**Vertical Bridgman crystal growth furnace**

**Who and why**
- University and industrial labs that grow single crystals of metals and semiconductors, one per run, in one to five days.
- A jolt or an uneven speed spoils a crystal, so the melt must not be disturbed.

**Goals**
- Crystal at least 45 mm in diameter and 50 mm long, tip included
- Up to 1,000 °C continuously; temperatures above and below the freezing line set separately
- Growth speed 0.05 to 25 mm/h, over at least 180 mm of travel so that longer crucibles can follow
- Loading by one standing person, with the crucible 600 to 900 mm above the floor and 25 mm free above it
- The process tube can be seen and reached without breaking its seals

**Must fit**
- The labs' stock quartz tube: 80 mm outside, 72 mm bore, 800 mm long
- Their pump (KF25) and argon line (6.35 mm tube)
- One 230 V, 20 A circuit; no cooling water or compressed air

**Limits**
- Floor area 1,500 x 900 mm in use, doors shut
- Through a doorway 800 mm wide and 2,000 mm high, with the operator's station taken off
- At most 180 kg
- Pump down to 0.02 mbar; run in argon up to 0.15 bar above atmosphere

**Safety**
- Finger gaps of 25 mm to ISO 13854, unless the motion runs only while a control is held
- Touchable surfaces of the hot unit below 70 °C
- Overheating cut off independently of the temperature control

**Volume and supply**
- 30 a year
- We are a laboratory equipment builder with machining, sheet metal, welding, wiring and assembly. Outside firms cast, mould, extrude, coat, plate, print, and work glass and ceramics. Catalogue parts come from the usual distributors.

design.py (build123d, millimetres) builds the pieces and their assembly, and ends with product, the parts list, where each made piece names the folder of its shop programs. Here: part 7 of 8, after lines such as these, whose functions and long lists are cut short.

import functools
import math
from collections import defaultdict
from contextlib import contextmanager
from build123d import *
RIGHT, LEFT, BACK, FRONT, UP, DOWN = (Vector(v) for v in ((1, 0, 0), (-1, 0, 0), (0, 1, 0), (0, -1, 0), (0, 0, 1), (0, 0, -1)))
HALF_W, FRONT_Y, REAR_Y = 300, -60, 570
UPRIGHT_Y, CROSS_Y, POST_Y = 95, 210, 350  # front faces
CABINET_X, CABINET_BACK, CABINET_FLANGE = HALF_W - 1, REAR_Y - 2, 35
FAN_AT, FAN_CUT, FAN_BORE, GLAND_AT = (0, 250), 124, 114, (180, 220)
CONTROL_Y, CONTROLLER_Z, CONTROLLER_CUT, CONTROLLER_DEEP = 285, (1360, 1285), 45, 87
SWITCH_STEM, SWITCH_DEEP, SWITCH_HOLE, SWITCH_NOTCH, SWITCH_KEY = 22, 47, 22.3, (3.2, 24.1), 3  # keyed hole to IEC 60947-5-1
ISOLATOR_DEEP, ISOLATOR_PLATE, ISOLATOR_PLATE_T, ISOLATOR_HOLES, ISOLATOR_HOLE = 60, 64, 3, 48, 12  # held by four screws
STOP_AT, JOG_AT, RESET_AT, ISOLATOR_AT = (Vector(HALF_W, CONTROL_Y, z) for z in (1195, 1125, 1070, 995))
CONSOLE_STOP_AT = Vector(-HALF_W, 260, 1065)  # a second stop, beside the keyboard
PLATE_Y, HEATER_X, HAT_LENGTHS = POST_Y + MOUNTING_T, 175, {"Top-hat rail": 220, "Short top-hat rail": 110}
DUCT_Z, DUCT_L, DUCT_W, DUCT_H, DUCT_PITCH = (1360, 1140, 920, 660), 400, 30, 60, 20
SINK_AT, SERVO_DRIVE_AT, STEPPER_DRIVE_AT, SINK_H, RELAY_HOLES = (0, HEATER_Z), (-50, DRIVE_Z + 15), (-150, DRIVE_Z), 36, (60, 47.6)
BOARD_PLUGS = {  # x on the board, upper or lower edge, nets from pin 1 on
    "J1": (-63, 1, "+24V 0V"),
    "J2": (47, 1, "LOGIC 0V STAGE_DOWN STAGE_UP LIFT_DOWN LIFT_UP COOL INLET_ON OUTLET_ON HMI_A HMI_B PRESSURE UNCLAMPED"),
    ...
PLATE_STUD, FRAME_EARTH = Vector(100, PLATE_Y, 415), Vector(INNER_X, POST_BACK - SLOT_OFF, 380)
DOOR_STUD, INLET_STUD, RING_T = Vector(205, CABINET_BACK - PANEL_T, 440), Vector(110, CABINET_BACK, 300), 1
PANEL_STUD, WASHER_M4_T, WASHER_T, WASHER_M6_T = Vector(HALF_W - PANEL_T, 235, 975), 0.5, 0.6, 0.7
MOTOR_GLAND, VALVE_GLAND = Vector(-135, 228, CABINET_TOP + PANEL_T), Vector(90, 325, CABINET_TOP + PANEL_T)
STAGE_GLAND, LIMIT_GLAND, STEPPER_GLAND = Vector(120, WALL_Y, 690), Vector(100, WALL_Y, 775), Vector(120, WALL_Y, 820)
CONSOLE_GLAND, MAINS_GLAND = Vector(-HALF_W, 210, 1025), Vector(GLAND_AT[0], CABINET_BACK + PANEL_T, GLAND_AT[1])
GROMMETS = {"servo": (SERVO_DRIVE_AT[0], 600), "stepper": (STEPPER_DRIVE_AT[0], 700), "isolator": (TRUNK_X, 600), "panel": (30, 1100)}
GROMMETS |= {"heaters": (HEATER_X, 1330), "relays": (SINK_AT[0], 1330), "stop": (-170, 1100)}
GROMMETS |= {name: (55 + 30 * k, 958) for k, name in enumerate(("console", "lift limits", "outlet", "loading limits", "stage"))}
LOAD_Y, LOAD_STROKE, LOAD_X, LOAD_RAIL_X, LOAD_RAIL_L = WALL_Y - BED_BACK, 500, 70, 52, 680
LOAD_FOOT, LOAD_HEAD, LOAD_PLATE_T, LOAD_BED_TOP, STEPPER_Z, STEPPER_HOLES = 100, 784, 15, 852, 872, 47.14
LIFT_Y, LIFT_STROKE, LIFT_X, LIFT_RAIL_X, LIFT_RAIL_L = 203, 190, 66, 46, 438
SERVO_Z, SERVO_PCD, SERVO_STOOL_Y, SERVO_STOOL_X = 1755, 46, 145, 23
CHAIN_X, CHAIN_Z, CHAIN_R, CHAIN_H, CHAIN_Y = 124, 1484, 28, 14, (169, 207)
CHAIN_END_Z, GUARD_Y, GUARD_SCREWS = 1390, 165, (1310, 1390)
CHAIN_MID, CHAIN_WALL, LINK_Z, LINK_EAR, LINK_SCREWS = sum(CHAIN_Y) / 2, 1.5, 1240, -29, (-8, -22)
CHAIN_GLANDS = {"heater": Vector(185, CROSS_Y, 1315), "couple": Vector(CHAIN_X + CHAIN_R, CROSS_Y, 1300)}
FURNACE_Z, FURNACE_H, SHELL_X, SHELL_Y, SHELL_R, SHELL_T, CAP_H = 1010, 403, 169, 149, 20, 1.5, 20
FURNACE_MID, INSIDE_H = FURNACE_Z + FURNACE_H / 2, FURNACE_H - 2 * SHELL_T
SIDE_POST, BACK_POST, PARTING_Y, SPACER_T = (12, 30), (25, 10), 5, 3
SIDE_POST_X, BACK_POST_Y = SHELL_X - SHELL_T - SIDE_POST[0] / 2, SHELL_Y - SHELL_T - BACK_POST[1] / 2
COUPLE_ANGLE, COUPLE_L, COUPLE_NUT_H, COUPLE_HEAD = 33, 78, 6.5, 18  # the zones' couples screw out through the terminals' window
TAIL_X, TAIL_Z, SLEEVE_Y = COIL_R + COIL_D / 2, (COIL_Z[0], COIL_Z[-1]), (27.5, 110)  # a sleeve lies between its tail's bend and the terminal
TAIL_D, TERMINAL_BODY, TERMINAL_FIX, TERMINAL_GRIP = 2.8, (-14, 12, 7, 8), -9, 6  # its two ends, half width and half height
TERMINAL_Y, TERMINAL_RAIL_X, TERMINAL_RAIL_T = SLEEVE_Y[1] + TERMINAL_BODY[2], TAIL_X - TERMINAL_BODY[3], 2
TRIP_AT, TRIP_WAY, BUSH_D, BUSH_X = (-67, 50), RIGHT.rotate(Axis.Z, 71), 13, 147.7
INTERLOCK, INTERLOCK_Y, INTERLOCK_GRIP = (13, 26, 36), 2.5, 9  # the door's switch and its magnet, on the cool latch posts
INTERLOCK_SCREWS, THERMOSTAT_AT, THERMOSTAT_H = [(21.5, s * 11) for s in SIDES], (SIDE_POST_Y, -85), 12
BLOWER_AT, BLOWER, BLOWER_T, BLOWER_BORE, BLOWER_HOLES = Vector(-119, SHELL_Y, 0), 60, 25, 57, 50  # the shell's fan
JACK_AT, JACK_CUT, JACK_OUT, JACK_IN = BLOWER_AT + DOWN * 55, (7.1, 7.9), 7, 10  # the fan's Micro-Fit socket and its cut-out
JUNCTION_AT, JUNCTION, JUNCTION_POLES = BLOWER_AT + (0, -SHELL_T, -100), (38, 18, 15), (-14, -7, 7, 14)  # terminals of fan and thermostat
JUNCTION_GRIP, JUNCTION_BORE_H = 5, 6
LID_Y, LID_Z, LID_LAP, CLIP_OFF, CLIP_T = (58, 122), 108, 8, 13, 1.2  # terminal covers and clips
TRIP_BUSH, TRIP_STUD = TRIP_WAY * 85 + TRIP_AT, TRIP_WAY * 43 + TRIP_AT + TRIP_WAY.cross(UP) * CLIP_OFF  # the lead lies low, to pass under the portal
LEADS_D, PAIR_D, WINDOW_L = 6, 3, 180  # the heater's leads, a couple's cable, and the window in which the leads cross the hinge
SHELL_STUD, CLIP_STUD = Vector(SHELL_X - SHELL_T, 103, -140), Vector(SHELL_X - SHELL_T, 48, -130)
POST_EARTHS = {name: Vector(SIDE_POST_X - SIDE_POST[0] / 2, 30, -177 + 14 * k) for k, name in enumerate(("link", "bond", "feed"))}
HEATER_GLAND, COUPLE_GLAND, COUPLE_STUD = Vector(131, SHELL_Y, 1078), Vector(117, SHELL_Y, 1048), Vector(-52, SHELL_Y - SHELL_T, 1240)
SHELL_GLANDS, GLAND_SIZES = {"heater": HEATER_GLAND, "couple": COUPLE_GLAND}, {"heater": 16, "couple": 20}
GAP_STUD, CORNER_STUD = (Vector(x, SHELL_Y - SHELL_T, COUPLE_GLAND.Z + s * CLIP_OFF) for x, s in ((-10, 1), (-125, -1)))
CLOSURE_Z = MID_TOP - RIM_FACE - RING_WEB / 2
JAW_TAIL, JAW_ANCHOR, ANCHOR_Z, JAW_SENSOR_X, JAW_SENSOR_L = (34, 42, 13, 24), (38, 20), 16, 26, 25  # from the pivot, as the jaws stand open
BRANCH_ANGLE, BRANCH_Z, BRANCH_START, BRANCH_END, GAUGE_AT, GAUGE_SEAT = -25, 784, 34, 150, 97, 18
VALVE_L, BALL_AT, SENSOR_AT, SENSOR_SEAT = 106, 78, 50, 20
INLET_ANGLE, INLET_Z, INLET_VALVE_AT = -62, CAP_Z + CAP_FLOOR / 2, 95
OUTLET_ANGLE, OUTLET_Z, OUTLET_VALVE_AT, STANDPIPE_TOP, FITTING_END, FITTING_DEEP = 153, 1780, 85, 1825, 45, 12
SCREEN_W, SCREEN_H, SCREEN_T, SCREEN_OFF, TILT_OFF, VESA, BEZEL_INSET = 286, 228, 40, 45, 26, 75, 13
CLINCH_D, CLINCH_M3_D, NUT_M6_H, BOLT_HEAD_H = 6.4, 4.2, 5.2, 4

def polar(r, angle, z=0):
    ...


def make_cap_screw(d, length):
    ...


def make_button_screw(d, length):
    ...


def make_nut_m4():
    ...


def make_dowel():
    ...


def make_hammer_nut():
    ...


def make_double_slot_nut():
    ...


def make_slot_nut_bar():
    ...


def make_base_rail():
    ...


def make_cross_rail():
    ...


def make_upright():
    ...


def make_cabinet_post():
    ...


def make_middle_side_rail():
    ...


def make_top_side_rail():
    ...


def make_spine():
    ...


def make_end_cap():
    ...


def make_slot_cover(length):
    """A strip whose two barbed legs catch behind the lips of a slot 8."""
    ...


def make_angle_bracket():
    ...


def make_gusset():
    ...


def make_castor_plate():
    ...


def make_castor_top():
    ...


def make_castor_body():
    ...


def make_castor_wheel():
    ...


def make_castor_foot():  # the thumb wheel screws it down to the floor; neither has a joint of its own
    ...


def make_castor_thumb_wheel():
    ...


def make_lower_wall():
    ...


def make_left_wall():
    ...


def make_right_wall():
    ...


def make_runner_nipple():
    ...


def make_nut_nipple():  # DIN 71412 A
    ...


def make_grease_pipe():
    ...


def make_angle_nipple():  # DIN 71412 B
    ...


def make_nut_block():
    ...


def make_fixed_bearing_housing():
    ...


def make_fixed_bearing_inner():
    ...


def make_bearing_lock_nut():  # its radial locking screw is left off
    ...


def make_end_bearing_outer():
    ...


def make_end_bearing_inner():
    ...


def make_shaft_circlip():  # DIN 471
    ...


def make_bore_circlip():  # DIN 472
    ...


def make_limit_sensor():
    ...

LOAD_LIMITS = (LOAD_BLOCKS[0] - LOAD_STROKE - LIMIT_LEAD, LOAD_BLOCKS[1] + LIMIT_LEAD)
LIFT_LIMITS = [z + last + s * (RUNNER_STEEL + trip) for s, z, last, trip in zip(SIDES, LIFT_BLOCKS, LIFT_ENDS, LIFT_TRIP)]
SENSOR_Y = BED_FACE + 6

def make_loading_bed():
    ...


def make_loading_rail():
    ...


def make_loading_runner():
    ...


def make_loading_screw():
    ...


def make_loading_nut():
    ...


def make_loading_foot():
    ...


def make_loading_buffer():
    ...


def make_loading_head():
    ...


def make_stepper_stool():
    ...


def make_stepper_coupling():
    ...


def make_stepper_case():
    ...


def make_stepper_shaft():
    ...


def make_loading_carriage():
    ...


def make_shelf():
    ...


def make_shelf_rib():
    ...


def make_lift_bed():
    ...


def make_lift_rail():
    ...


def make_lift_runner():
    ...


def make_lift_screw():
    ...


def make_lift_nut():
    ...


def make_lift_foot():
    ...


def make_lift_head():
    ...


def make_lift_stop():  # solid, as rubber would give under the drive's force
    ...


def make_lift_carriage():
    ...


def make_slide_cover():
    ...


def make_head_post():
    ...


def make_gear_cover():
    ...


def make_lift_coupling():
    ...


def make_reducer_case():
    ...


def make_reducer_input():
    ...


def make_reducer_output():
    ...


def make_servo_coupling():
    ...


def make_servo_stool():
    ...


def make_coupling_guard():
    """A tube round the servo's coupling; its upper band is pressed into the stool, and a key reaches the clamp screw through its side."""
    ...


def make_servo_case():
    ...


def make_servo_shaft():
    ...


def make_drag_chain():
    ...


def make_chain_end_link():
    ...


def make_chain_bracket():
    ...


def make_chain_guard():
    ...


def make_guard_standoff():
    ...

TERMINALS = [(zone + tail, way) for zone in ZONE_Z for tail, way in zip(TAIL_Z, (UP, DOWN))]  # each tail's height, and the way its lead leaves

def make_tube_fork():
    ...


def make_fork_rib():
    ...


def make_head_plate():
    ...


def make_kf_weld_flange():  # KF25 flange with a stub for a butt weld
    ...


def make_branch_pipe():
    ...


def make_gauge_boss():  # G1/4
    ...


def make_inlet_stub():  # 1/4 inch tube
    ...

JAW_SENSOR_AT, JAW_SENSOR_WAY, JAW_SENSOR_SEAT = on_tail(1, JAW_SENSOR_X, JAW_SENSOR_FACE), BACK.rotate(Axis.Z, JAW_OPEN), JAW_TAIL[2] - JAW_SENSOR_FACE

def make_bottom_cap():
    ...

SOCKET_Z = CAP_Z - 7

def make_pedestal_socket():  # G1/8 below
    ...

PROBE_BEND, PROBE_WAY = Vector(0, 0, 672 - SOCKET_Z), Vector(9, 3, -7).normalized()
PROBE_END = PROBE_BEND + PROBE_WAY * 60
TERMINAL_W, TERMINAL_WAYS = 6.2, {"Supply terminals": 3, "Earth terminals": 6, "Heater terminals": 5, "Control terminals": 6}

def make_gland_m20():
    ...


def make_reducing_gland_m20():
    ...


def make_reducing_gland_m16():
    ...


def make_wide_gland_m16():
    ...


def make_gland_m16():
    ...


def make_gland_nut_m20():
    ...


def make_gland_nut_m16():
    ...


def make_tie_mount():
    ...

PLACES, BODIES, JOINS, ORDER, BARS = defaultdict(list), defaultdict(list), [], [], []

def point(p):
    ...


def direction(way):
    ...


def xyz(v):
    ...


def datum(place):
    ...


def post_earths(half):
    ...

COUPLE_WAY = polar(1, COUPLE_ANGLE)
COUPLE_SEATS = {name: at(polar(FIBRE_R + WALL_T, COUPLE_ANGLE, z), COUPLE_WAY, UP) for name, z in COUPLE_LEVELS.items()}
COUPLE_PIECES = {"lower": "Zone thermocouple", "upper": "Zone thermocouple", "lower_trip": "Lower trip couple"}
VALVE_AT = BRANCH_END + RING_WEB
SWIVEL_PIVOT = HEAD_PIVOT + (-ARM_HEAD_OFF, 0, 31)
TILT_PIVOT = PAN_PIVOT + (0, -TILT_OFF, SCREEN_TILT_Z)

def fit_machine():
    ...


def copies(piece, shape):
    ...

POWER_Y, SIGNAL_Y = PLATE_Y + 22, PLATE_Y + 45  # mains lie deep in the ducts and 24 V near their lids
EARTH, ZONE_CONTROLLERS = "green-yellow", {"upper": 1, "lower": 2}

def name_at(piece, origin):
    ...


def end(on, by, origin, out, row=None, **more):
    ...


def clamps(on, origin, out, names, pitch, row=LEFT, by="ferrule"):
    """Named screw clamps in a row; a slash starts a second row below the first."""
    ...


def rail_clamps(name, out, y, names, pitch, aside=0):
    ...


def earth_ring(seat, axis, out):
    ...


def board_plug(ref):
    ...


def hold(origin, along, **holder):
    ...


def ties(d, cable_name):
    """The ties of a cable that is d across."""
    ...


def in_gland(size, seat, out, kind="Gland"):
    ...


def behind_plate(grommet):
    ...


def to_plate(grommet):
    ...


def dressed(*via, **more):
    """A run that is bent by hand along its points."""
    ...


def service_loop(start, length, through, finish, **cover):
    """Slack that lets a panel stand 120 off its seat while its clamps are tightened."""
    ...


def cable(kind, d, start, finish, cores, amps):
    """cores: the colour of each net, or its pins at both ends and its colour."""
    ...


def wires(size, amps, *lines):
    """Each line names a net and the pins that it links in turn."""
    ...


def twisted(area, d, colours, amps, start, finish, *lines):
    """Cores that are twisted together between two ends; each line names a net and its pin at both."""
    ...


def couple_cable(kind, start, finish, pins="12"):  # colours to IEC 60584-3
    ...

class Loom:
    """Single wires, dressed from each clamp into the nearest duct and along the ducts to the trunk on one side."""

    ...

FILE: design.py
def power_harness():
    ends = {name: rail_clamps(device, out, POWER_Y, pins, pitch) for name, device, out, pins, pitch in (
        ("supply", "Supply terminals-1", UP, "L N PE", TERMINAL_W), ("earth", "Earth terminals-1", UP, "1 2 3 4 5 6", TERMINAL_W),
        ("heaters", "Heater terminals-1", DOWN, "1 2 3 4 PE", TERMINAL_W), ("spread", "Control terminals-1", UP, "L1 L2 L3 N1 N2 N3", TERMINAL_W),
        ("main_in", "Breaker-1", UP, "1 3", 17.5), ("main_out", "Breaker-1", DOWN, "2 4", 17.5),
        ("heat_in", "Contactor-1", DOWN, "2 4", 14), ("heat_out", "Contactor-1", UP, "1 3", 14),
        ("lower_in", "Zone breaker-1", UP, "1 3", 17.5), ("lower_out", "Zone breaker-1", DOWN, "2 4", 17.5),
        ("upper_in", "Zone breaker-2", UP, "1 3", 17.5), ("upper_out", "Zone breaker-2", DOWN, "2 4", 17.5),
        ("control_in", "Control breaker-1", DOWN, "2 4", 17.5), ("control_out", "Control breaker-1", UP, "1 3", 17.5),
        ("filter_in", "Mains filter-1", UP, "L N PE", 8), ("filter_out", "Mains filter-1", DOWN, "L N PE", 8),
        ("drive_in", "Drive contactor-1", DOWN, "2 4", 14), ("drive_out", "Drive contactor-1", UP, "1 3", 14),
        ("psu", "Power supply-1", DOWN, "L N PE", 8))}
    ends["servo"] = clamps("Servo drive-1", (SERVO_DRIVE_AT[0], POWER_Y, SERVO_DRIVE_AT[1] + 72), UP, "L N PE", 7.5)
    ends |= relay_clamps(DOWN, "1 2")
    on_plate, switch = list(ends), ISOLATOR_AT + LEFT * ISOLATOR_DEEP
    loom = Loom("Power", 1, POWER_Y, 29.5, ends | {"isolator": clamps("Isolator contacts-1", switch, LEFT, "1 3 / 2 4", 18, BACK)}, ties(11, "isolator"))
    loom.ends["panel"] = earth_ring(PANEL_STUD, LEFT, DOWN)
    x, z = GROMMETS["isolator"]
    loom.lay(on_plate, beyond=["isolator 1", (x, POST_Y - 10, z + 75), (x, POST_Y - 30, z + 30), (x, POST_Y - 30, z), (x, POWER_Y, z)])
    loom.dress(["isolator 1", "isolator 2"])
    loom.runs += [
        service_loop("isolator 2", 290, [(205, 300, 925), (165, 255, 950), (165, 265, 992)], "isolator", cover="sleeve"),
        service_loop("isolator 2", 330, [(226, 325, 900), (230, 310, 850), (230, 280, 850), (230, 278, 935), (250, 250, 940), (280, 235, 940)], "panel")]
    pair = functools.partial(twisted, 0.75, 4, ("red", "blue"), 1.1)
    return loom.harness | {"cables": [
        pair("control_out", "filter_in", "L6 1 L", "N6 3 N"),
        pair("filter_out", "spread", "L7 L L1", "N7 N N1"),
        pair("filter_out", "psu", "L7 L L", "N7 N N"),
        pair("spread", "drive_in", "L7 L2 2", "N7 N2 4"),
        pair("drive_out", "servo", "L8 1 L", "N8 3 N"),
    ], "wires": [
        *wires("4 mm2 black", 18.5, "L supply.L isolator.1", "L1 isolator.2 main_in.1"),
        *wires("4 mm2 blue", 18.5, "N supply.N isolator.3", "N1 isolator.4 main_in.3"),
        *wires("4 mm2 black", 17.4, "L2 main_out.2 heat_in.2", "L3 heat_out.1 lower_in.1"),
        *wires("4 mm2 blue", 17.4, "N2 main_out.4 heat_in.4", "N3 heat_out.3 lower_in.3"),
        *wires("4 mm2 black", 8.7, "L3 lower_in.1 upper_in.1"),  # linked in twin ferrules
        *wires("4 mm2 blue", 8.7, "N3 lower_in.3 upper_in.3"),
        *wires("4 mm2 black", 1.1, "L2 heat_in.2 control_in.2"),
        *wires("4 mm2 blue", 1.1, "N2 heat_in.4 control_in.4"),
        *wires("1.5 mm2 black", 8.7, "L4 lower_out.2 lower_relay.1", "LOWER_L lower_relay.2 heaters.1", "L5 upper_out.2 upper_relay.1", "UPPER_L upper_relay.2 heaters.3"),
        *wires("1.5 mm2 blue", 8.7, "LOWER_N lower_out.4 heaters.2", "UPPER_N upper_out.4 heaters.4"),
        *wires(f"4 mm2 {EARTH}", 0, "PE supply.PE earth.1", "PE earth.2 filter_in.PE", "PE earth.5 heaters.PE", "PE earth.6 panel.1"),
        *wires(f"2.5 mm2 {EARTH}", 0, "PE earth.3 servo.PE", "PE earth.4 psu.PE"),
    ]}


def relay_clamps(out, pins):
    seats = [place.position + out * 24 + BACK * 17 for place in PLACES["Solid-state relay"]]
    forks = [clamps(f"Solid-state relay-{k}", seat, out, pins, 28, by="fork M4") | {"row": xyz(BACK)} for k, seat in enumerate(seats, 1)]
    return dict(zip(("lower_relay", "upper_relay"), forks))


def controller_clamps(k, names, y, z):
    """Clamps on the back of a zone's controller, at y and z from its middle."""
    return clamps(f"Temperature controller-{k}", (HALF_W - CONTROLLER_DEEP, CONTROL_Y + y, CONTROLLER_Z[k - 1] + z), LEFT, names, 8, BACK)


def control_harness():
    ends = {name: rail_clamps(device, out, SIGNAL_Y, *row) for name, device, out, *row in (
        ("psu", "Power supply-1", DOWN, "plus minus", 8),
        ("heat", "Contactor-1", UP, "A1 A2 21 22", 8), ("drive", "Drive contactor-1", UP, "A1 A2 21 22", 8),
        ("logic", "Logic controller-1", UP, "L M I5 I6", 5, 6), ("inputs", "Logic controller-1", UP, "I0 I1 I2 I3 I4 I7", 5, 40),
        ("states", "Logic controller-1", UP, "I8 I9 I10 I11", 5, -14), ("permit", "Logic controller-1", DOWN, "K1 K2", 5, 46),
        ("stage_axis", "Logic controller-1", DOWN, "Q2 Q3 Q7 C2 C3", 4, -34), ("lift_axis", "Logic controller-1", DOWN, "Q0 Q1 Q6 C0 C1", 4, -14),
        ("outputs", "Logic controller-1", DOWN, "Q4 Q5 A1 B1", 5, 6), ("bus", "Logic controller-1", DOWN, "V G A2 B2", 5, 26),
        ("analogue", "Analogue module-1", UP, "L M AI0 AIM", 5),
        ("safety_in", "Safety relay-1", UP, "A1 A2 13 23 33 S11 S12 S21 S22 S33 S34", 3.2), ("safety_out", "Safety relay-1", DOWN, "14 24 34 A2 Y1 Y2 Y32", 5),
        ("trip_in", "Trip relay-1", UP, "A1 A2", 5), ("trip_out", "Trip relay-1", DOWN, "11 14", 5))}
    ends["servo"] = clamps("Servo drive-1", (SERVO_DRIVE_AT[0], SIGNAL_Y, SERVO_DRIVE_AT[1] + 72), UP, "V G P PG D DG ON ALM NOT POT", 3.5)
    ends["stepper"] = clamps("Stepper drive-1", (STEPPER_DRIVE_AT[0], SIGNAL_Y, STEPPER_DRIVE_AT[1] + 49), UP, "V G P PG D DG ON ALM", 4)
    ends |= {ref: board_plug(ref) for ref in ("J1", "J2", "J3", "J4")}
    panel = {f"{zone}_zone": controller_clamps(k, "V G / A B / AL1 AL2", 12, 0) for zone, k in ZONE_CONTROLLERS.items()}
    panel |= {name: clamps(device, seat + LEFT * SWITCH_DEEP, LEFT, pins, 16, BACK) for name, device, seat, pins in (
        ("stop", "Opening contacts-2", STOP_AT, "11 21 / 12 22"), ("jog", "Closing contacts-1", JOG_AT, "13 / 14 24"), ("reset", "Closing contacts-2", RESET_AT, "13 / 14"))}
    panel["console_stop"] = clamps("Opening contacts-1", CONSOLE_STOP_AT + RIGHT * SWITCH_DEEP, RIGHT, "11 21 / 12 22", 16, BACK)
    loom = Loom("Control", -1, SIGNAL_Y, 29.5, ends | panel, ties(11, "panel") | ties(6, "stop"))
    (x, z), (u, w) = GROMMETS["panel"], GROMMETS["stop"]
    loom.lay(ends, [
        ["panel 1", (145, POST_Y - 10, z), (115, POST_Y - 30, z), (x, POST_Y - 30, z), (x, SIGNAL_Y, z), Vector(x, SIGNAL_Y, DUCT_Z[1])],
        ["stop 1", (u, POST_Y - 8, w - 55), (u, POST_Y - 24, w - 25), (u, POST_Y - 24, w), (u, SIGNAL_Y, w), Vector(u, SIGNAL_Y, DUCT_Z[1])]])
    loom.dress(["panel 1", (loom.start("panel 2").X, POST_Y - 10, z), "panel 2"])
    loom.dress(["panel 2", "panel 3"])
    loom.runs += [
        service_loop("panel 1", 250, [(195, 310, 1095), (170, 260, 1085), (170, 275, 1060)], "reset"),
        service_loop("panel 1", 250, [(195, 310, 1108), (170, 260, 1115), (170, 275, 1140)], "jog"),
        service_loop("panel 2", 230, [(170, 325, 1195), (130, 290, 1195)], "stop"),
        service_loop("panel 3", 220, [(170, 330, 1255), (115, 310, 1270)], "lower_zone", cover="ties"),
        service_loop("panel 3", 250, [(165, 332, 1275), (125, 320, 1330)], "upper_zone", cover="ties"),
        service_loop("stop 1", 310, [(-175, 305, 965), (-175, 262, 1010)], "console_stop")]
    pair = functools.partial(twisted, 0.5, 3.6, ("blue", "white"), 0.4)
    control = functools.partial(twisted, 0.5, 4.2, ("blue", "white", "orange", "violet", "grey"))
    signals = functools.partial(twisted, 0.14, 3.6, ("white", "brown", "green", "yellow", "grey", "pink"), 0.02)
    return loom.harness | {
        "wires": [
            *wires("1 mm2 blue", 2, "STEPPER_SAFE safety_out.34 stepper.V"),
            *wires("1 mm2 white", 2, "0V J4.6 stepper.G"),
            *wires("0.75 mm2 blue", 0.4, "HEAT_SAFE safety_out.24 trip_out.11", "HEAT_ON permit.K2 heat.A1", "Y2 heat.21 safety_out.Y2"),
            *wires("0.5 mm2 blue", 0.4, "UNTRIPPED trip_out.14 lower_zone.AL1", "LOWER_SOUND lower_zone.AL2 upper_zone.AL1", "HEAT_READY upper_zone.AL2 states.I9 permit.K1"),
            *wires("0.25 mm2 violet", 0.02, "ALL_SAFE safety_out.Y32 states.I8", "LIFT_SOUND servo.ALM states.I10", "STAGE_SOUND stepper.ALM states.I11"),
        ],
        "cables": [
            twisted(1, 4.2, ("blue", "white"), 5, "psu", "J1", "+24V plus 1", "0V minus 2"),
            control(2, "J4", "safety_in", "SAFETY 1 A1", "0V 2 A2", "SAFETY 3 13", "COOL 4 23", "STEPPER 5 33"),
            control(0.8, "safety_out", "drive", "DRIVES_ON 14 A1", "0V A2 A2", "Y1 Y1 22"),
            pair("drive", "heat", "DRIVES_OFF 21 22", "0V A2 A2"),  # Y1 reaches Y2, and the relay resets, only when both contactors have dropped
            pair("J2", "logic", "LOGIC 1 L", "0V 2 M"),
            pair("J3", "analogue", "LOGIC 1 L", "0V 2 M"),
            pair("J3", "trip_in", "LOGIC 3 A1", "0V 4 A2"),
            pair("J3", "servo", "LOGIC 5 V", "0V 6 G"),
            control(0.4, "bus", "lower_zone", "LOGIC V V", "0V G G", "BUS_A A2 A", "BUS_B B2 B"),
            control(0.2, "lower_zone", "upper_zone", "LOGIC V V", "0V G G", "BUS_A A A", "BUS_B B B"),
            # Both channels pass both stops in series; the relay finds a short between the channels.
            pair("safety_in", "stop", "S11 S11 11", "S21 S21 21"),
            pair("stop", "console_stop", "STOP_1 12 11", "STOP_2 22 21"),
            pair("console_stop", "safety_in", "S12 12 S12", "S22 22 S22"),
            pair("safety_in", "reset", "S33 S33 13", "S34 S34 14"),
            signals("J2", "inputs", "STAGE_DOWN 3 I0", "STAGE_UP 4 I1", "LIFT_DOWN 5 I2", "LIFT_UP 6 I3", "COOL 7 I4", "UNCLAMPED 13 I7"),
            signals("inputs", "servo", "LIFT_DOWN I2 NOT", "LIFT_UP I3 POT"),
            signals("J2", "outputs", "INLET_ON 8 Q4", "OUTLET_ON 9 Q5", "HMI_A 10 A1", "HMI_B 11 B1"),
            signals("J2", "analogue", "PRESSURE 12 AI0", "0V 2 AIM"),
            control(0.02, "jog", "logic", "LOGIC 13 L", "JOG_UP 14 I5", "JOG_DOWN 24 I6"),
            signals("lift_axis", "servo", "LIFT_PULSE Q0 P", "LIFT_PULSE_0V C0 PG", "LIFT_DIR Q1 D", "LIFT_DIR_0V C1 DG", "LIFT_ON Q6 ON"),
            signals("stage_axis", "stepper", "STAGE_PULSE Q2 P", "STAGE_PULSE_0V C2 PG", "STAGE_DIR Q3 D", "STAGE_DIR_0V C3 DG", "STAGE_ON Q7 ON"),
        ],
    }


def relay_harness():
    """Each zone's controller pulses its solid-state relay."""
    x, z = GROMMETS["relays"]
    ends, meet, fork = relay_clamps(UP, "3 4"), Vector(x + 45, CONTROL_Y + 10, z), Vector(x, PLATE_Y + 6, z)
    runs, cables = [dressed("meet", (x, meet.Y, z), "fork", cover="ties")], []
    for zone, k in ZONE_CONTROLLERS.items():
        ends[zone] = controller_clamps(k, "OUT COM", -12, -16)
        back, relay = Vector(ends[zone]["at"]), Vector(ends[f"{zone}_relay"]["at"])
        runs += [
            service_loop("meet", 290, [(90, CONTROL_Y, back.Z - 50), (140, back.Y - 20, back.Z - 60)], zone),
            dressed("fork", (x, relay.Y, z), (relay.X, relay.Y, z), f"{zone}_relay")]
        cables += [twisted(0.14, 3.6, ("white", "brown"), 0.02, zone, f"{zone}_relay", f"{zone.upper()}_ON OUT 3", f"{zone.upper()}_COM COM 4")]
    return {"name": "Relays", "after": "Interface board-1", "ends": ends, "holds": {"meet": hold(meet, LEFT), "fork": hold(fork, BACK)}, "runs": runs, "cables": cables}


def mains_harness():
    return {
        "name": "Mains cord", "after": "@inlet panel",
        "ends": {
            "site": {"by": "open", "at": xyz(MAINS_GLAND + (0, 75, -120)), "out": xyz(UP)},
            "supply": rail_clamps("Supply terminals-1", DOWN, POWER_Y, "L N PE", TERMINAL_W),
        },
        "holds": {"gland": in_gland(20, MAINS_GLAND, BACK)} | ties(11, "mains"),
        "runs": [["site", 160, "gland", 350, [178, 440, 250], "mains 1", 116, "supply"]],
        "cables": [cable("3x4 cable", 11, "site", "supply", {"L": ("1", "L", "brown"), "N": ("2", "N", "blue"), "PE": ("3", "PE", EARTH)}, 18.5)],
    }


def fan_harness():
    return {
        "name": "Fan", "after": "@inlet panel",
        "ends": {
            "fan": end("Filter fan-1", "lead", (FAN_AT[0], CABINET_BACK - 70, FAN_AT[1] + FAN_CUT / 2), UP),
            "spread": rail_clamps("Control terminals-1", DOWN, POWER_Y, "L3 N1", TERMINAL_W),
        },
        "holds": ties(5.4, "fan"),
        "runs": [["fan", 210, "fan 1", 100, "spread"]],
        "cables": [cable("2x0.75 cable", 5.4, "fan", "spread", {"L7": ("1", "L3", "brown"), "N7": ("2", "N1", "blue")}, 0.1)],
    }


def earth_harness():
    return {
        "name": "Earth", "after": "@inlet panel",
        "ends": {
            "earth": rail_clamps("Earth terminals-1", DOWN, POWER_Y, "1 2 3 4 5 6", TERMINAL_W),
            "plate": earth_ring(PLATE_STUD, BACK, UP),
            "frame": end("Earthing screw-1", "ring M6", FRAME_EARTH + LEFT * NUT_M6_H, BACK, LEFT),
            "panel": earth_ring(INLET_STUD, FRONT, UP),
            "door": earth_ring(DOOR_STUD, FRONT, DOWN),
        },
        "holds": ties(10, "earth"),
        "runs": [
            ["earth", 55, "earth 1", 66, "plate"],
            ["earth 1", 230, [150, 400, 400], [210, 440, 380], "frame"],
            ["earth 1", 290, [120, 460, 390], "panel"],
            ["earth 1", 430, [160, 470, 340], "door"],
        ],
        "wires": wires(f"4 mm2 {EARTH} flex", 0, "PE earth.1 frame.1", "PE earth.2 door.1", "PE earth.3 panel.1", "PE earth.4 plate.1"),
    }


def servo_harness():
    x, z = SERVO_DRIVE_AT[0], SERVO_DRIVE_AT[1] - 72
    down_the_plate = [97, "servo 0", 235, "servo 1", 177, "servo 2", 179, "servo 3", 172, "servo 4", 200, [x, 300, 650], *to_plate("servo")]
    return {
        "name": "Servo", "after": "@roof",
        "ends": {
            "motor": end("Servo case-1", "lead", (-32, LIFT_Y, SERVO_Z + 39), (-5, 0, -2)),
            "encoder": end("Servo case-1", "lead", (-30, LIFT_Y, SERVO_Z + 74), (-3, 0, -4)),
            "power": end("Servo drive-1", "pluggable 5.08 6", (x, 440, z), DOWN, RIGHT, fitted_in_place=True),
            "feedback": end("Servo drive-1", "D-sub 9", (x, 472, z), DOWN, RIGHT, fitted_in_place=True),
        },
        "holds": {"top": hold((-80, LIFT_Y, 1766), (-1, 0, -1)), "roof": in_gland(20, MOTOR_GLAND, UP), "fork": behind_plate("servo")} | ties(11, "servo"),
        "runs": [
            ["motor", 56, "top"],
            ["encoder", 85, "top"],
            {"via": ["top", 268, [-110, 212, 1745], [-135, 226, 1702], "roof", *down_the_plate, "fork"], "cover": "grey sleeve"},
            ["fork", 195, [x, 430, 610], "power"],
            ["fork", 200, [x, 455, 610], "feedback"],
        ],
        "cables": [
            cable("6x0.34 screened cable", 6.5, "motor", "power", {"U": "red", "V": "white", "W": "black", "PE": EARTH, "BRAKE": "brown", "0V": "blue"}, 1),
            cable("4x0.14 screened cable", 4.5, "encoder", "feedback", {"+5V": "red", "ENC0V": "black", "DATA+": "blue", "DATA-": "white"}, 0.1),
        ],
    }


def stepper_harness():
    x, z = STEPPER_DRIVE_AT
    return {
        "name": "Stepper", "after": "@roof",
        "ends": {
            "motor": end("Stepper case-1", "lead", (28.2, LOAD_Y - 10, STEPPER_Z + 44), RIGHT),
            "drive": end("Stepper drive-1", "pluggable 5.08 4", (x, PLATE_Y + 76, z), BACK, UP, fitted_in_place=True),
        },
        "holds": {"wall": in_gland(16, STEPPER_GLAND, FRONT)} | ties(6.3, "stepper"),
        "runs": [["motor", 190, [95, 135, 880], "wall", 255, [110, 290, 770], "stepper 1", 455, [-100, 295, 700], *to_plate("stepper"), [x, 440, 700], [x, 480, 740], "drive"]],
        "cables": [cable("4x0.5 screened cable", 6.3, "motor", "drive", {"A+": "black", "A-": "green", "B+": "red", "B-": "blue"}, 2.8)],
    }

def outlet_harness():
    core, out = polar(1, OUTLET_ANGLE + 90), polar(1, OUTLET_ANGLE)
    plug = polar(OUTLET_VALVE_AT, OUTLET_ANGLE, OUTLET_Z + 32) + core * 31 - out * 17
    return {
        "name": "Outlet valve", "after": "@roof",
        "ends": {"coil": end("Gas valve coil-2", "lead", plug, (9, 1, 2)), "J8": board_plug("J8")},
        "holds": {"roof": in_gland(16, VALVE_GLAND, UP)} | ties(6, "outlet"),
        "runs": [
            ["coil", 255, [-35, 28, 1822], [10, 56, 1812], [30, 72, 1760], "outlet 1", 110, "outlet 2", 250, [90, 290, 1670], "roof"],
            ["roof", 190, "outlet 3", 154, "outlet 4", 152, "outlet 5", 205, [115, 320, 1000], *to_plate("outlet"), [110, 392, 968], "J8"],
        ],
        "cables": [cable("2x0.75 cable", 6, "coil", "J8", {"VALVES": "brown", "OUTLET": "blue"}, 0.35)],
    }


def stage_harness():
    along, behind, inlet = polar(1, BRANCH_ANGLE), polar(1, BRANCH_ANGLE + 90), polar(1, INLET_ANGLE)
    valve = polar(VALVE_AT, BRANCH_ANGLE, BRANCH_Z)
    round_the_end = [xyz(valve + along * u + behind * v + UP * z) for u, v, z in ((112, -24, 8), (95, -40, -16), (45, -45, -20))]
    loop = [[155, -40, 660], [170, -20, 513], [151, 60, 420], [118, 140, 500], [126, 150, 600]]
    return {
        "name": "Stage", "after": "@roof",
        "ends": {
            "sensor": end("Pressure sensor-1", "lead", valve + along * (SENSOR_AT + 40) + UP * (SENSOR_SEAT + 9) - behind * 6, along * 3 - behind * 2 + DOWN),
            "coil": end("Gas valve coil-1", "lead", polar(INLET_VALVE_AT + 46, INLET_ANGLE, INLET_Z - 31), inlet),
            "crucible": end("Crucible plug-1", "lead", PROBE_END + PROBE_WAY * 48 + BACK * 9 + UP * SOCKET_Z, BACK - PROBE_WAY),
            "analogue": rail_clamps("Analogue module-1", DOWN, POWER_Y - 8, "1 2", 5),
            "J12": board_plug("J12"),
            "J13": board_plug("J13"),
        },
        "holds": {
            "valve": hold(valve + along * 8.5 + DOWN * 33, (-1, 4, -7), tie="KF clamp half-1"),
            "wall": in_gland(20, STAGE_GLAND, FRONT),
            "fork": behind_plate("stage"),
            **ties(10, "stage"),
            **ties(PAIR_D, "crucible"),
        },
        "runs": [
            ["sensor", 185, *round_the_end, "valve"],
            ["coil", 150, xyz(valve - behind * 70 + DOWN * 20), "valve"],
            {"via": ["valve", 775, *loop, "wall", 230, "stage 1", 195, [175, 305, 920], *to_plate("stage"), "fork"], "cover": "grey sleeve"},
            ["fork", 67, "J12"],
            ["fork", 67, "J13"],
            ["crucible", 275, [55, 45, 640], [85, 15, 680], [125, -50, 755], "valve"],
            ["fork", 195, [160, 382, 944], [110, 370, 941], "crucible 1", 82, "analogue"],
        ],
        "cables": [
            cable("2x0.25 screened robot cable", 4.7, "sensor", "J12", {"LOGIC": "brown", "PRESSURE": "blue"}, 0.02),
            cable("2x0.5 robot cable", 5, "coil", "J13", {"VALVES": "brown", "INLET": "blue"}, 0.35),
            couple_cable("K", "crucible", "analogue"),
        ],
    }


def limit_cables(*plugs):
    """The leads of a slide's two sensors."""
    cores = [dict(zip(BOARD_PLUGS[ref][2].split(), ("brown", "blue", "black"))) for ref in plugs]
    return [cable("3x0.14 cable", 3.5, name, ref, nets, 0.02) for name, ref, nets in zip(("lower", "upper"), plugs, cores)]


def loading_limit_harness():
    lower, upper = (Vector(LOAD_X + 4, LOAD_Y + SENSOR_Y, z + 10) for z in LOAD_LIMITS)
    jaw_cores = {"LOGIC": ("1", "1", "brown"), "0V": ("2", "2", "blue"), "UNCLAMPED": ("3", "4", "black")}  # shares the supply, in twin ferrules
    return {
        "name": "Loading limits", "after": "@roof",
        "ends": {
            "lower": end("Limit sensor-1", "lead", lower, UP), "upper": end("Limit sensor-2", "lead", upper, UP),
            "jaws": end("Jaw sensor-1", "lead", JAW_SENSOR_AT + JAW_SENSOR_WAY * JAW_SENSOR_L + UP * CLOSURE_Z, JAW_SENSOR_WAY),
            "J10": board_plug("J10"), "J11": board_plug("J11"),
        },
        "holds": {
            "meet": hold(LIMIT_GLAND + FRONT * 32, BACK), "wall": in_gland(16, LIMIT_GLAND, FRONT, "Wide gland"), "fork": behind_plate("loading limits"),
            **ties(3.5, "limit"), **ties(7.2, "pair"),
        },
        "runs": [
            ["lower", 200, "limit 1", 207, "limit 2", 140, "limit 3", 140, [98, 160, 730], "meet", 22, "wall", 205, "pair 1", 145, [145, 315, 930], *to_plate("loading limits"), "fork"],
            ["upper", 135, [78, 170, 785], [90, 152, 780], "meet"],
            ["jaws", 195, [90, 85, 815], [100, 130, 778], "meet"],
            ["fork", 67, "J10"],
            ["fork", 67, "J11"],
        ],
        "cables": [*limit_cables("J10", "J11"), cable("3x0.14 flex cable", 2.9, "jaws", "J11", jaw_cores, 0.02)],
    }


def lift_limit_harness():
    lower, upper = (Vector(-LIFT_X - 4, LIFT_Y + SENSOR_Y, z - 10) for z in LIFT_LIMITS)
    return {
        "name": "Lift limits", "after": "@roof",
        "ends": {"lower": end("Limit sensor-3", "lead", lower, DOWN), "upper": end("Limit sensor-4", "lead", upper, DOWN), "J6": board_plug("J6"), "J7": board_plug("J7")},
        "holds": {"fork": behind_plate("lift limits")} | ties(5, "lift"),
        "runs": [
            ["upper", 125, "lift 1", 180, "lift 2", 155, "lift 3", 200, [-70, 290, 975], "lift 4", 150, [60, 315, 975], *to_plate("lift limits"), "fork"],
            ["lower", 77, "lift 3"],
            ["fork", 67, "J6"],
            ["fork", 67, "J7"],
        ],
        "cables": limit_cables("J6", "J7"),
    }


def console_harness():
    socket, d = TILT_PIVOT + (0, TILT_OFF - SCREEN_OFF, 90), 5.7  # the cable leaves an angled plug along the pan axis
    return {
        "name": "Console", "after": "Panel computer-1",
        "ends": {"computer": end("Panel computer-1", "M12 4", socket, BACK, exit=xyz(DOWN)), "J5": board_plug("J5")},
        "holds": {"panel": in_gland(16, CONSOLE_GLAND, LEFT)} | ties(d, "arm") | ties(d, "console"),
        "runs": [
            ["computer", 195, "arm 3", 230, xyz(SWIVEL_PIVOT + (0, 70, -40)), "arm 2", 55, "arm 1"],
            {"via": ["arm 1", 275, [-375, 170, 1095], [-375, 225, 1050], "panel"], "cover": "sleeve"},  # the tray's corner may touch it here
            ["panel", 145, "console 1", 210, "console 2", 225, [15, 300, 958], *to_plate("console"), [55, 388, 968], "J5"],
        ],
        "cables": [cable("4x0.34 screened robot cable", d, "computer", "J5", {"CONSOLE": "brown", "0V": "blue", "HMI_A": "white", "HMI_B": "black"}, 1.25)],
    }


def through_chain(name, side, **cover):
    """The holds from a gland in the furnace's back to one in the wall, and the run along one side of the drag chain."""
    y = CHAIN_MID + side * 10
    carried, fixed = Vector(CHAIN_X - CHAIN_R, y, LINK_Z - 39), Vector(CHAIN_X + CHAIN_R, y, CHAIN_END_Z - 24)
    holds = {
        "shell": in_gland(GLAND_SIZES[name], SHELL_GLANDS[name], BACK, "Reducing gland"),
        "wall": in_gland(GLAND_SIZES[name], CHAIN_GLANDS[name], BACK, "Reducing gland"),
        "carried": hold(carried, UP, tie="Chain end link-1"), "fixed": hold(fixed, UP, tie="Drag chain-1")}
    return holds, [{"via": ["carried", round(2 * CHAIN_Z - carried.Z - fixed.Z + math.pi * CHAIN_R), "fixed"], "chain": True, **cover}]


def heater_harness():
    holds, runs = through_chain("heater", -1, cover="sleeve")  # a second insulation wherever a hand reaches the leads
    ends, (x, z) = {"rail": rail_clamps("Heater terminals-1", UP, POWER_Y, "1 2 3 4 PE", TERMINAL_W)}, GROMMETS["heaters"]
    clip, fork, crossing = CLIP_STUD + (-CLIP_T - LEADS_D / 2, CLIP_OFF, 0), Vector(HEATER_GLAND.X, SHELL_STUD.Y, -155), []
    turn = POST_EARTHS["link"].Z
    for half, angle in (("rear", 0), ("door", 180)):
        with datum(Pos(Z=FURNACE_MID) * Rot(X=angle)):
            up = direction(UP)
            holds |= {f"{half} clip": hold(point(clip), up, by=name_at("Lead clip", point(clip))), half: hold(point(fork), up)}
            ends[f"{half}_earth"] = earth_ring(point(SHELL_STUD), LEFT, -up)
            for name, seat in post_earths(half.title()).items():
                screw = name_at("Button screw M5x10", point(seat))
                ends[f"{half}_{name}"] = end(screw, "ring M5", point(seat + LEFT * WASHER_T), direction(BACK), LEFT, after=screw)
                runs.append(dressed(half, point((fork.X, fork.Y, turn)), point(seat + (-3, 35, 0)), f"{half}_{name}"))
            for goal, name in ((clip, f"{half} clip"), (SHELL_STUD + LEFT * 3, f"{half}_earth")):
                runs.append(dressed(half, point((fork.X, fork.Y, turn)), point((goal.X, goal.Y, turn)), name))
            for k, (tail, way) in enumerate(TERMINALS, 1):
                mouth = point((TAIL_X, TERMINAL_Y, up.Z * tail)) + way * TERMINAL_BODY[1]
                ends[f"{half}_{k}"] = end(name_at("Coil terminal", mouth), "ferrule", mouth, way, RIGHT)
                bend = mouth + way * 18
                runs.append(dressed(half, (*tuple(point(fork))[:2], bend.Z), bend, f"{half}_{k}"))
            crossing.append([xyz(point(p)) for p in ((157, 60, -80), (149, 42, -35), (BUSH_X, 15, -10))])
    wall, carried, fixed = CHAIN_GLANDS["heater"], Vector(holds["carried"]["at"]), Vector(holds["fixed"]["at"])
    runs += [
        {"via": ["rear clip", 325, *crossing[0], *crossing[1][::-1], "door clip"]},  # aslant along the hinge, so that opening the door twists it
        dressed("shell", (fork.X, fork.Y, HEATER_GLAND.Z), "rear"),
        dressed("shell", (HEATER_GLAND.X, CHAIN_MID + 4, HEATER_GLAND.Z), (carried.X, carried.Y, HEATER_GLAND.Z + 30), "carried", cover="sleeve"),
        dressed("fixed", fixed + DOWN * 30, (wall.X, CHAIN_MID - 8, wall.Z), "wall", cover="sleeve"),
        dressed("wall", wall + BACK * 45, (x, POST_Y - 45, z), (x, POWER_Y, z), "rail", cover="ties"),
    ]
    return {
        "name": "Heaters", "after": "Interface board-1", "ends": ends, "holds": holds, "runs": runs,
        "wires": [  # nickel-plated, for 260 C; two half coils of 13.2 ohm in series make a zone
            *wires("1.5 mm2 brown PTFE", 8.7, "LOWER_L rail.1 rear_1.1", "UPPER_L rail.3 rear_3.1", "LOWER_LINK rear_2.1 door_2.1", "UPPER_LINK rear_4.1 door_4.1"),
            *wires("1.5 mm2 blue PTFE", 8.7, "LOWER_N door_1.1 rail.2", "UPPER_N door_3.1 rail.4"),
            *wires(f"1.5 mm2 {EARTH} PTFE", 0, "PE rail.PE rear_feed.1", "PE rear_bond.1 rear_earth.1", "PE rear_link.1 door_link.1", "PE door_bond.1 door_earth.1"),
        ],
    }


def shell_fan_harness():
    """The fan's own lead ends in a plug outside the shell, so that it is changed with the lining in place."""
    fan, plug = (p + UP * FURNACE_MID for p in (BLOWER_AT + (-20, 2, -BLOWER / 2), JACK_AT + BACK * JACK_OUT))
    return {
        "name": "Shell fan", "after": "Interface board-1",
        "ends": {"fan": end("Shell fan-1", "lead", fan, (0, 1, -2), RIGHT, pitch=1.5), "plug": end("Fan socket-1", "Micro-Fit 2", plug, BACK, UP)},
        "runs": [["fan", 58, "plug"]],
        "wires": [*wires("AWG24 red PTFE", 0.13, "SAFETY plug.1 fan.1"), *wires("AWG24 black PTFE", 0.13, "0V fan.2 plug.2")],
    }


def junction_clamps(out, *poles):
    """Poles on one side of the block in the furnace, which are wired before the lining goes in."""
    side = JUNCTION_AT + (0, -JUNCTION_BORE_H, FURNACE_MID) + out * JUNCTION[1] / 2
    mouths = [side + RIGHT * JUNCTION_POLES[k - 1] for k in poles]
    return end("Junction block-1", "ferrule", (mouths[0] + mouths[-1]) / 2, out, after="@rear casing", pins={str(k): xyz(p) for k, p in zip(poles, mouths)})


def couple_harness():
    holds, runs = through_chain("couple", 1)
    top, inside, (x, z) = FURNACE_Z + FURNACE_H, SIDE_POST[0] / 2 - SIDE_POST_X, GROMMETS["outlet"]
    clip, gap = COUPLE_STUD + (CLIP_OFF, -CLIP_T - PAIR_D / 2, 0), GAP_STUD + (0, -CLIP_T - LEADS_D / 2, -CLIP_OFF)
    corner = CORNER_STUD + (0, -CLIP_T - PAIR_D / 2, CLIP_OFF)
    cap, bush = TRIP_STUD + UP.cross(TRIP_WAY) * CLIP_OFF + UP * (top + CLIP_T + PAIR_D / 2), TRIP_BUSH + UP * top
    holds |= ties(7, "couple") | {
        "cap": hold(cap, TRIP_WAY, by=name_at("Couple clip", cap)), "clip": hold(clip, UP, by=name_at("Couple clip", clip)),
        "corner": hold(corner, RIGHT, by=name_at("Couple clip", corner)), "gap": hold(gap, RIGHT, by=name_at("Lead clip", gap)),
        "zones": hold((114, 96, 1100), DOWN), "fork": hold((x, PLATE_Y + 8, z - 3), BACK), "relays": hold((50, 378, 943), LEFT)}
    ends = {
        "switch": end("Door switch-1", "lead", (inside + INTERLOCK[0] / 2, INTERLOCK_Y + INTERLOCK[1], FURNACE_MID), BACK),
        "thermostat": end("Shell thermostat-1", "lead", Vector(inside + THERMOSTAT_H / 2, *THERMOSTAT_AT) + (0, 7.5, FURNACE_MID), BACK, UP, pitch=1.5),
        "fan": end("Fan socket-1", "lead", JACK_AT + (0, -JACK_IN, FURNACE_MID), FRONT, UP, pitch=3),
        "trip": end("Trip plug-1", "screw", (TRIP_AT[0], TRIP_AT[1] + 7, top + 46), (1, 3, -3), RIGHT, pitch=2),
        "thermostat_poles": junction_clamps(UP, 1, 2), "fan_poles": junction_clamps(UP, 3, 4), "feed": junction_clamps(DOWN, 1, 2, 3, 4),
        "limiter": rail_clamps("Trip relay-1", DOWN, POWER_Y, "1 2 3 4", 5),
        "guard": rail_clamps("Safety relay-1", DOWN, POWER_Y, "S31 S32 S41 S42", 5),
        "J9": board_plug("J9"),
    }
    ends |= {f"{name}_zone": controller_clamps(k, "1 2", -12, 16) for name, k in ZONE_CONTROLLERS.items()}
    aside = UP.cross(COUPLE_WAY)
    for name, seat in COUPLE_SEATS.items():
        head = seat.position + COUPLE_WAY * 16 + aside * COUPLE_HEAD / 2 + UP * FURNACE_MID
        ends[name] = end(name_at(COUPLE_PIECES[name], head), "screw", head, aside + DOWN, UP.cross(aside), pitch=2)
    runs += [
        ["lower", 62, "zones"],
        ["lower_trip", 36, "zones"],
        ["upper", 175, [108, 97, 1200], "zones"],
        ["zones", 105, [116, 108, 1056], "shell"],
        ["switch", 245, [-155, 70, 1185], [-160, 105, 1090], [-152, 135, 1052], "corner", 120, "gap"],
        ["thermostat", 140, [-148, 90, 1140], [-138, 130, 1148], "thermostat_poles"],
        ["fan", 48, "fan_poles"],
        ["feed", 145, [-105, 132, 1062], [-70, 131, 1048], "gap"],
        ["trip", 62, "cap", 235, xyz(bush + UP * 4), xyz(bush + DOWN * 20), "clip"],
        ["clip", 212, [-39, 143, 1075], "gap"],
        ["gap", 180, [40, 138, 1048], [95, 112, 1048], "shell", 173, [112, 188, 1054], [102, 198, 1075], "carried"],
        ["fixed", 90, [152, 185, 1318], "wall"],
        service_loop("wall", 240, [(120, 255, 1298), (75, 255, 1290), (110, 278, 1298)], "lower_zone"),
        service_loop("wall", 260, [(135, 250, 1325), (90, 250, 1365), (130, 270, 1378)], "upper_zone"),
        {"via": ["wall", 205, [125, 280, 1275], "couple 1", 141, "couple 2", 115, [110, 328, 970], "fork"], "cover": "ties"},
        ["fork", 68, "J9"],
        ["fork", 90, [98, 388, 944], "relays", 54, "limiter"],
        ["relays", 90, [5, 378, 943], "guard"],
    ]
    colours = ("brown", "black", "white", "blue")
    feed = [[net, pin, pin, colour, 0.25] for net, pin, colour in zip(BOARD_PLUGS["J9"][2].split(), "1234", colours)]
    guard = [[net, pin, net, colour, 0.05] for net, pin, colour in zip(ends["guard"]["pins"], "1234", colours)]
    return {
        "name": "Couples, door switch and fan", "after": "Interface board-1", "ends": ends, "holds": holds, "runs": runs,
        "wires": [
            *wires("AWG24 red PTFE", 0.25, "SAFETY thermostat_poles.1 thermostat.1", "SAFETY fan_poles.3 fan.1"),
            *wires("AWG24 black PTFE", 0.25, "COOL thermostat.2 thermostat_poles.2", "0V fan.2 fan_poles.4"),
        ],
        "cables": [
            couple_cable("K", "lower", "lower_zone"), couple_cable("K", "upper", "upper_zone"),
            couple_cable("N", "trip", "limiter"), couple_cable("N", "lower_trip", "limiter", "34"),
            {"kind": "4x0.14 PTFE flex cable", "d": PAIR_D, "from": "feed", "to": "J9", "cores": feed},
            {"kind": "4x0.14 PTFE flex cable", "d": PAIR_D, "from": "switch", "to": "guard", "cores": guard},
        ],
    }


if __name__ == "__main__":
    fit_machine()
    assembly = Compound(children=[
        *copies("Base rail", make_base_rail()),  # Base rail
        *copies("End cap", make_end_cap()),  # End cap
        *copies("Cross rail", make_cross_rail()),  # Cross rail
        *copies("Angle bracket", make_angle_bracket()),  # Angle bracket
        *copies("Double slot nut", make_double_slot_nut()),  # Double slot nut
        *copies("Hammer nut", make_hammer_nut()),  # Hammer nut
        *copies("Slot nut bar", make_slot_nut_bar()),  # Slot nut bar
        *copies("Button screw M6x12", make_button_screw(6, 12)),  # Button screw M6x12
        *copies("Castor plate", make_castor_plate()),  # Castor plate
        *copies("Cap screw M6x10", make_cap_screw(6, 10)),  # Cap screw M6x10
        *copies("Castor body", make_castor_body()),  # Castor body
        *copies("Castor foot", make_castor_foot()),  # Castor foot
        *copies("Castor thumb wheel", make_castor_thumb_wheel()),  # Castor thumb wheel
        *copies("Castor top", make_castor_top()),  # Castor top
        *copies("Castor wheel", make_castor_wheel()),  # Castor wheel
        *copies("Upright", make_upright()),  # Upright
        *copies("Cabinet post", make_cabinet_post()),  # Cabinet post
        *copies("Gusset", make_gusset()),  # Gusset
        *copies("Middle side rail", make_middle_side_rail()),  # Middle side rail
        *copies("Top side rail", make_top_side_rail()),  # Top side rail
        *copies("Spine", make_spine()),  # Spine
        *copies("Slot cover 630", make_slot_cover(630)),  # Slot cover 630
        *copies("Slot cover 195", make_slot_cover(195)),  # Slot cover 195
        *copies("Slot cover 415", make_slot_cover(415)),  # Slot cover 415
        *copies("Slot cover 65", make_slot_cover(65)),  # Slot cover 65
        *copies("Slot cover 1462", make_slot_cover(1462)),  # Slot cover 1462
        *copies("Slot cover 775", make_slot_cover(775)),  # Slot cover 775
        *copies("Slot cover 649", make_slot_cover(649)),  # Slot cover 649
        *copies("Slot cover 755", make_slot_cover(755)),  # Slot cover 755
        *copies("Slot cover 426", make_slot_cover(426)),  # Slot cover 426
        *copies("Slot cover 1315", make_slot_cover(1315)),  # Slot cover 1315
        *copies("Slot cover 1540", make_slot_cover(1540)),  # Slot cover 1540
        *copies("Slot cover 160", make_slot_cover(160)),  # Slot cover 160
        *copies("Slot cover 480", make_slot_cover(480)),  # Slot cover 480
        *copies("Slot cover 324", make_slot_cover(324)),  # Slot cover 324
        *copies("Lower wall", make_lower_wall()),  # Lower wall
        *copies("Gland M20", make_gland_m20()),  # Gland M20
        *copies("Gland nut M20", make_gland_nut_m20()),  # Gland nut M20
        *copies("Gland M16", make_gland_m16()),  # Gland M16
        *copies("Wide gland M16", make_wide_gland_m16()),  # Wide gland M16
        *copies("Gland nut M16", make_gland_nut_m16()),  # Gland nut M16
        *copies("Tie mount", make_tie_mount()),  # Tie mount
        *copies("Left wall", make_left_wall()),  # Left wall
        *copies("Button screw M6x8", make_button_screw(6, 8)),  # Button screw M6x8
        *copies("Right wall", make_right_wall()),  # Right wall
        *copies("Loading bed", make_loading_bed()),  # Loading bed
        *copies("Loading rail", make_loading_rail()),  # Loading rail
        *copies("Cap screw M4x16", make_cap_screw(4, 16)),  # Cap screw M4x16
        *copies("Loading runner", make_loading_runner()),  # Loading runner
        *copies("Runner nipple", make_runner_nipple()),  # Runner nipple
        *copies("Loading foot", make_loading_foot()),  # Loading foot
        *copies("Cap screw M6x20", make_cap_screw(6, 20)),  # Cap screw M6x20
        *copies("Loading buffer", make_loading_buffer()),  # Loading buffer
        *copies("End bearing outer", make_end_bearing_outer()),  # End bearing outer
        *copies("End bearing inner", make_end_bearing_inner()),  # End bearing inner
        *copies("Bore circlip", make_bore_circlip()),  # Bore circlip
        *copies("Loading screw", make_loading_screw()),  # Loading screw
        *copies("Loading nut", make_loading_nut()),  # Loading nut
        *copies("Nut block", make_nut_block()),  # Nut block
        *copies("Cap screw M5x20", make_cap_screw(5, 20)),  # Cap screw M5x20
        *copies("Nut nipple", make_nut_nipple()),  # Nut nipple
        *copies("Shaft circlip", make_shaft_circlip()),  # Shaft circlip
        *copies("Loading head", make_loading_head()),  # Loading head
        *copies("Cap screw M6x25", make_cap_screw(6, 25)),  # Cap screw M6x25
        *copies("Fixed bearing housing", make_fixed_bearing_housing()),  # Fixed bearing housing
        *copies("Fixed bearing inner", make_fixed_bearing_inner()),  # Fixed bearing inner
        *copies("Cap screw M4x20", make_cap_screw(4, 20)),  # Cap screw M4x20
        *copies("Bearing lock nut", make_bearing_lock_nut()),  # Bearing lock nut
        *copies("Stepper coupling", make_stepper_coupling()),  # Stepper coupling
        *copies("Cap screw M4x12", make_cap_screw(4, 12)),  # Cap screw M4x12
        *copies("Stepper stool", make_stepper_stool()),  # Stepper stool
        *copies("Stepper case", make_stepper_case()),  # Stepper case
        *copies("Stepper shaft", make_stepper_shaft()),  # Stepper shaft
        *copies("Loading carriage", make_loading_carriage()),  # Loading carriage
        *copies("Cap screw M5x12", make_cap_screw(5, 12)),  # Cap screw M5x12
        *copies("Limit sensor", make_limit_sensor()),  # Limit sensor
        *copies("Button screw M4x16", make_button_screw(4, 16)),  # Button screw M4x16
        *copies("Shelf", make_shelf()),  # Shelf
        *copies("Cap screw M6x16", make_cap_screw(6, 16)),  # Cap screw M6x16
        *copies("Shelf rib", make_shelf_rib()),  # Shelf rib
        *copies("Cap screw M5x35", make_cap_screw(5, 35)),  # Cap screw M5x35
        *copies("Lift bed", make_lift_bed()),  # Lift bed
        *copies("Tube fork", make_tube_fork()),  # Tube fork
        *copies("Fork rib", make_fork_rib()),  # Fork rib
        *copies("Lift rail", make_lift_rail()),  # Lift rail
        *copies("Lift runner", make_lift_runner()),  # Lift runner
        *copies("Lift foot", make_lift_foot()),  # Lift foot
        *copies("Lift screw", make_lift_screw()),  # Lift screw
        *copies("Lift nut", make_lift_nut()),  # Lift nut
        *copies("Lift head", make_lift_head()),  # Lift head
        *copies("Lift stop", make_lift_stop()),  # Lift stop
        *copies("Lift carriage", make_lift_carriage()),  # Lift carriage
        *copies("Grease pipe", make_grease_pipe()),  # Grease pipe
        *copies("Angle nipple", make_angle_nipple()),  # Angle nipple
        *copies("Lift coupling", make_lift_coupling()),  # Lift coupling
        *copies("Head post", make_head_post()),  # Head post
        *copies("Dowel", make_dowel()),  # Dowel
        *copies("Cap screw M5x25", make_cap_screw(5, 25)),  # Cap screw M5x25
        *copies("Slide cover", make_slide_cover()),  # Slide cover
        *copies("Button screw M4x8", make_button_screw(4, 8)),  # Button screw M4x8
        *copies("Gear cover", make_gear_cover()),  # Gear cover
        *copies("Head plate", make_head_plate()),  # Head plate
        *copies("Reducer case", make_reducer_case()),  # Reducer case
        *copies("Reducer input", make_reducer_input()),  # Reducer input
        *copies("Reducer output", make_reducer_output()),  # Reducer output
        *copies("Cap screw M5x16", make_cap_screw(5, 16)),  # Cap screw M5x16
        *copies("Servo coupling", make_servo_coupling()),  # Servo coupling
        *copies("Cap screw M3x8", make_cap_screw(3, 8)),  # Cap screw M3x8
        *copies("Servo stool", make_servo_stool()),  # Servo stool
        *copies("Coupling guard", make_coupling_guard()),  # Coupling guard
        *copies("Servo case", make_servo_case()),  # Servo case
        *copies("Servo shaft", make_servo_shaft()),  # Servo shaft
        *copies("Chain end link", make_chain_end_link()),  # Chain end link
        *copies("Reducing gland M20", make_reducing_gland_m20()),  # Reducing gland M20
        *copies("Reducing gland M16", make_reducing_gland_m16()),  # Reducing gland M16
        *copies("Drag chain", make_drag_chain()),  # Drag chain
        *copies("Chain bracket", make_chain_bracket()),  # Chain bracket
        *copies("Nut M4", make_nut_m4()),  # Nut M4
        *copies("Guard standoff", make_guard_standoff()),  # Guard standoff
        *copies("Chain guard", make_chain_guard()),  # Chain guard
        *copies("Bottom cap", make_bottom_cap()),  # Bottom cap
        *copies("Pedestal socket", make_pedestal_socket()),  # Pedestal socket
        *copies("Inlet stub", make_inlet_stub()),  # Inlet stub
        *copies("Branch pipe", make_branch_pipe()),  # Branch pipe
        *copies("KF weld flange", make_kf_weld_flange()),  # KF weld flange
        *copies("Gauge boss", make_gauge_boss()),  # Gauge boss
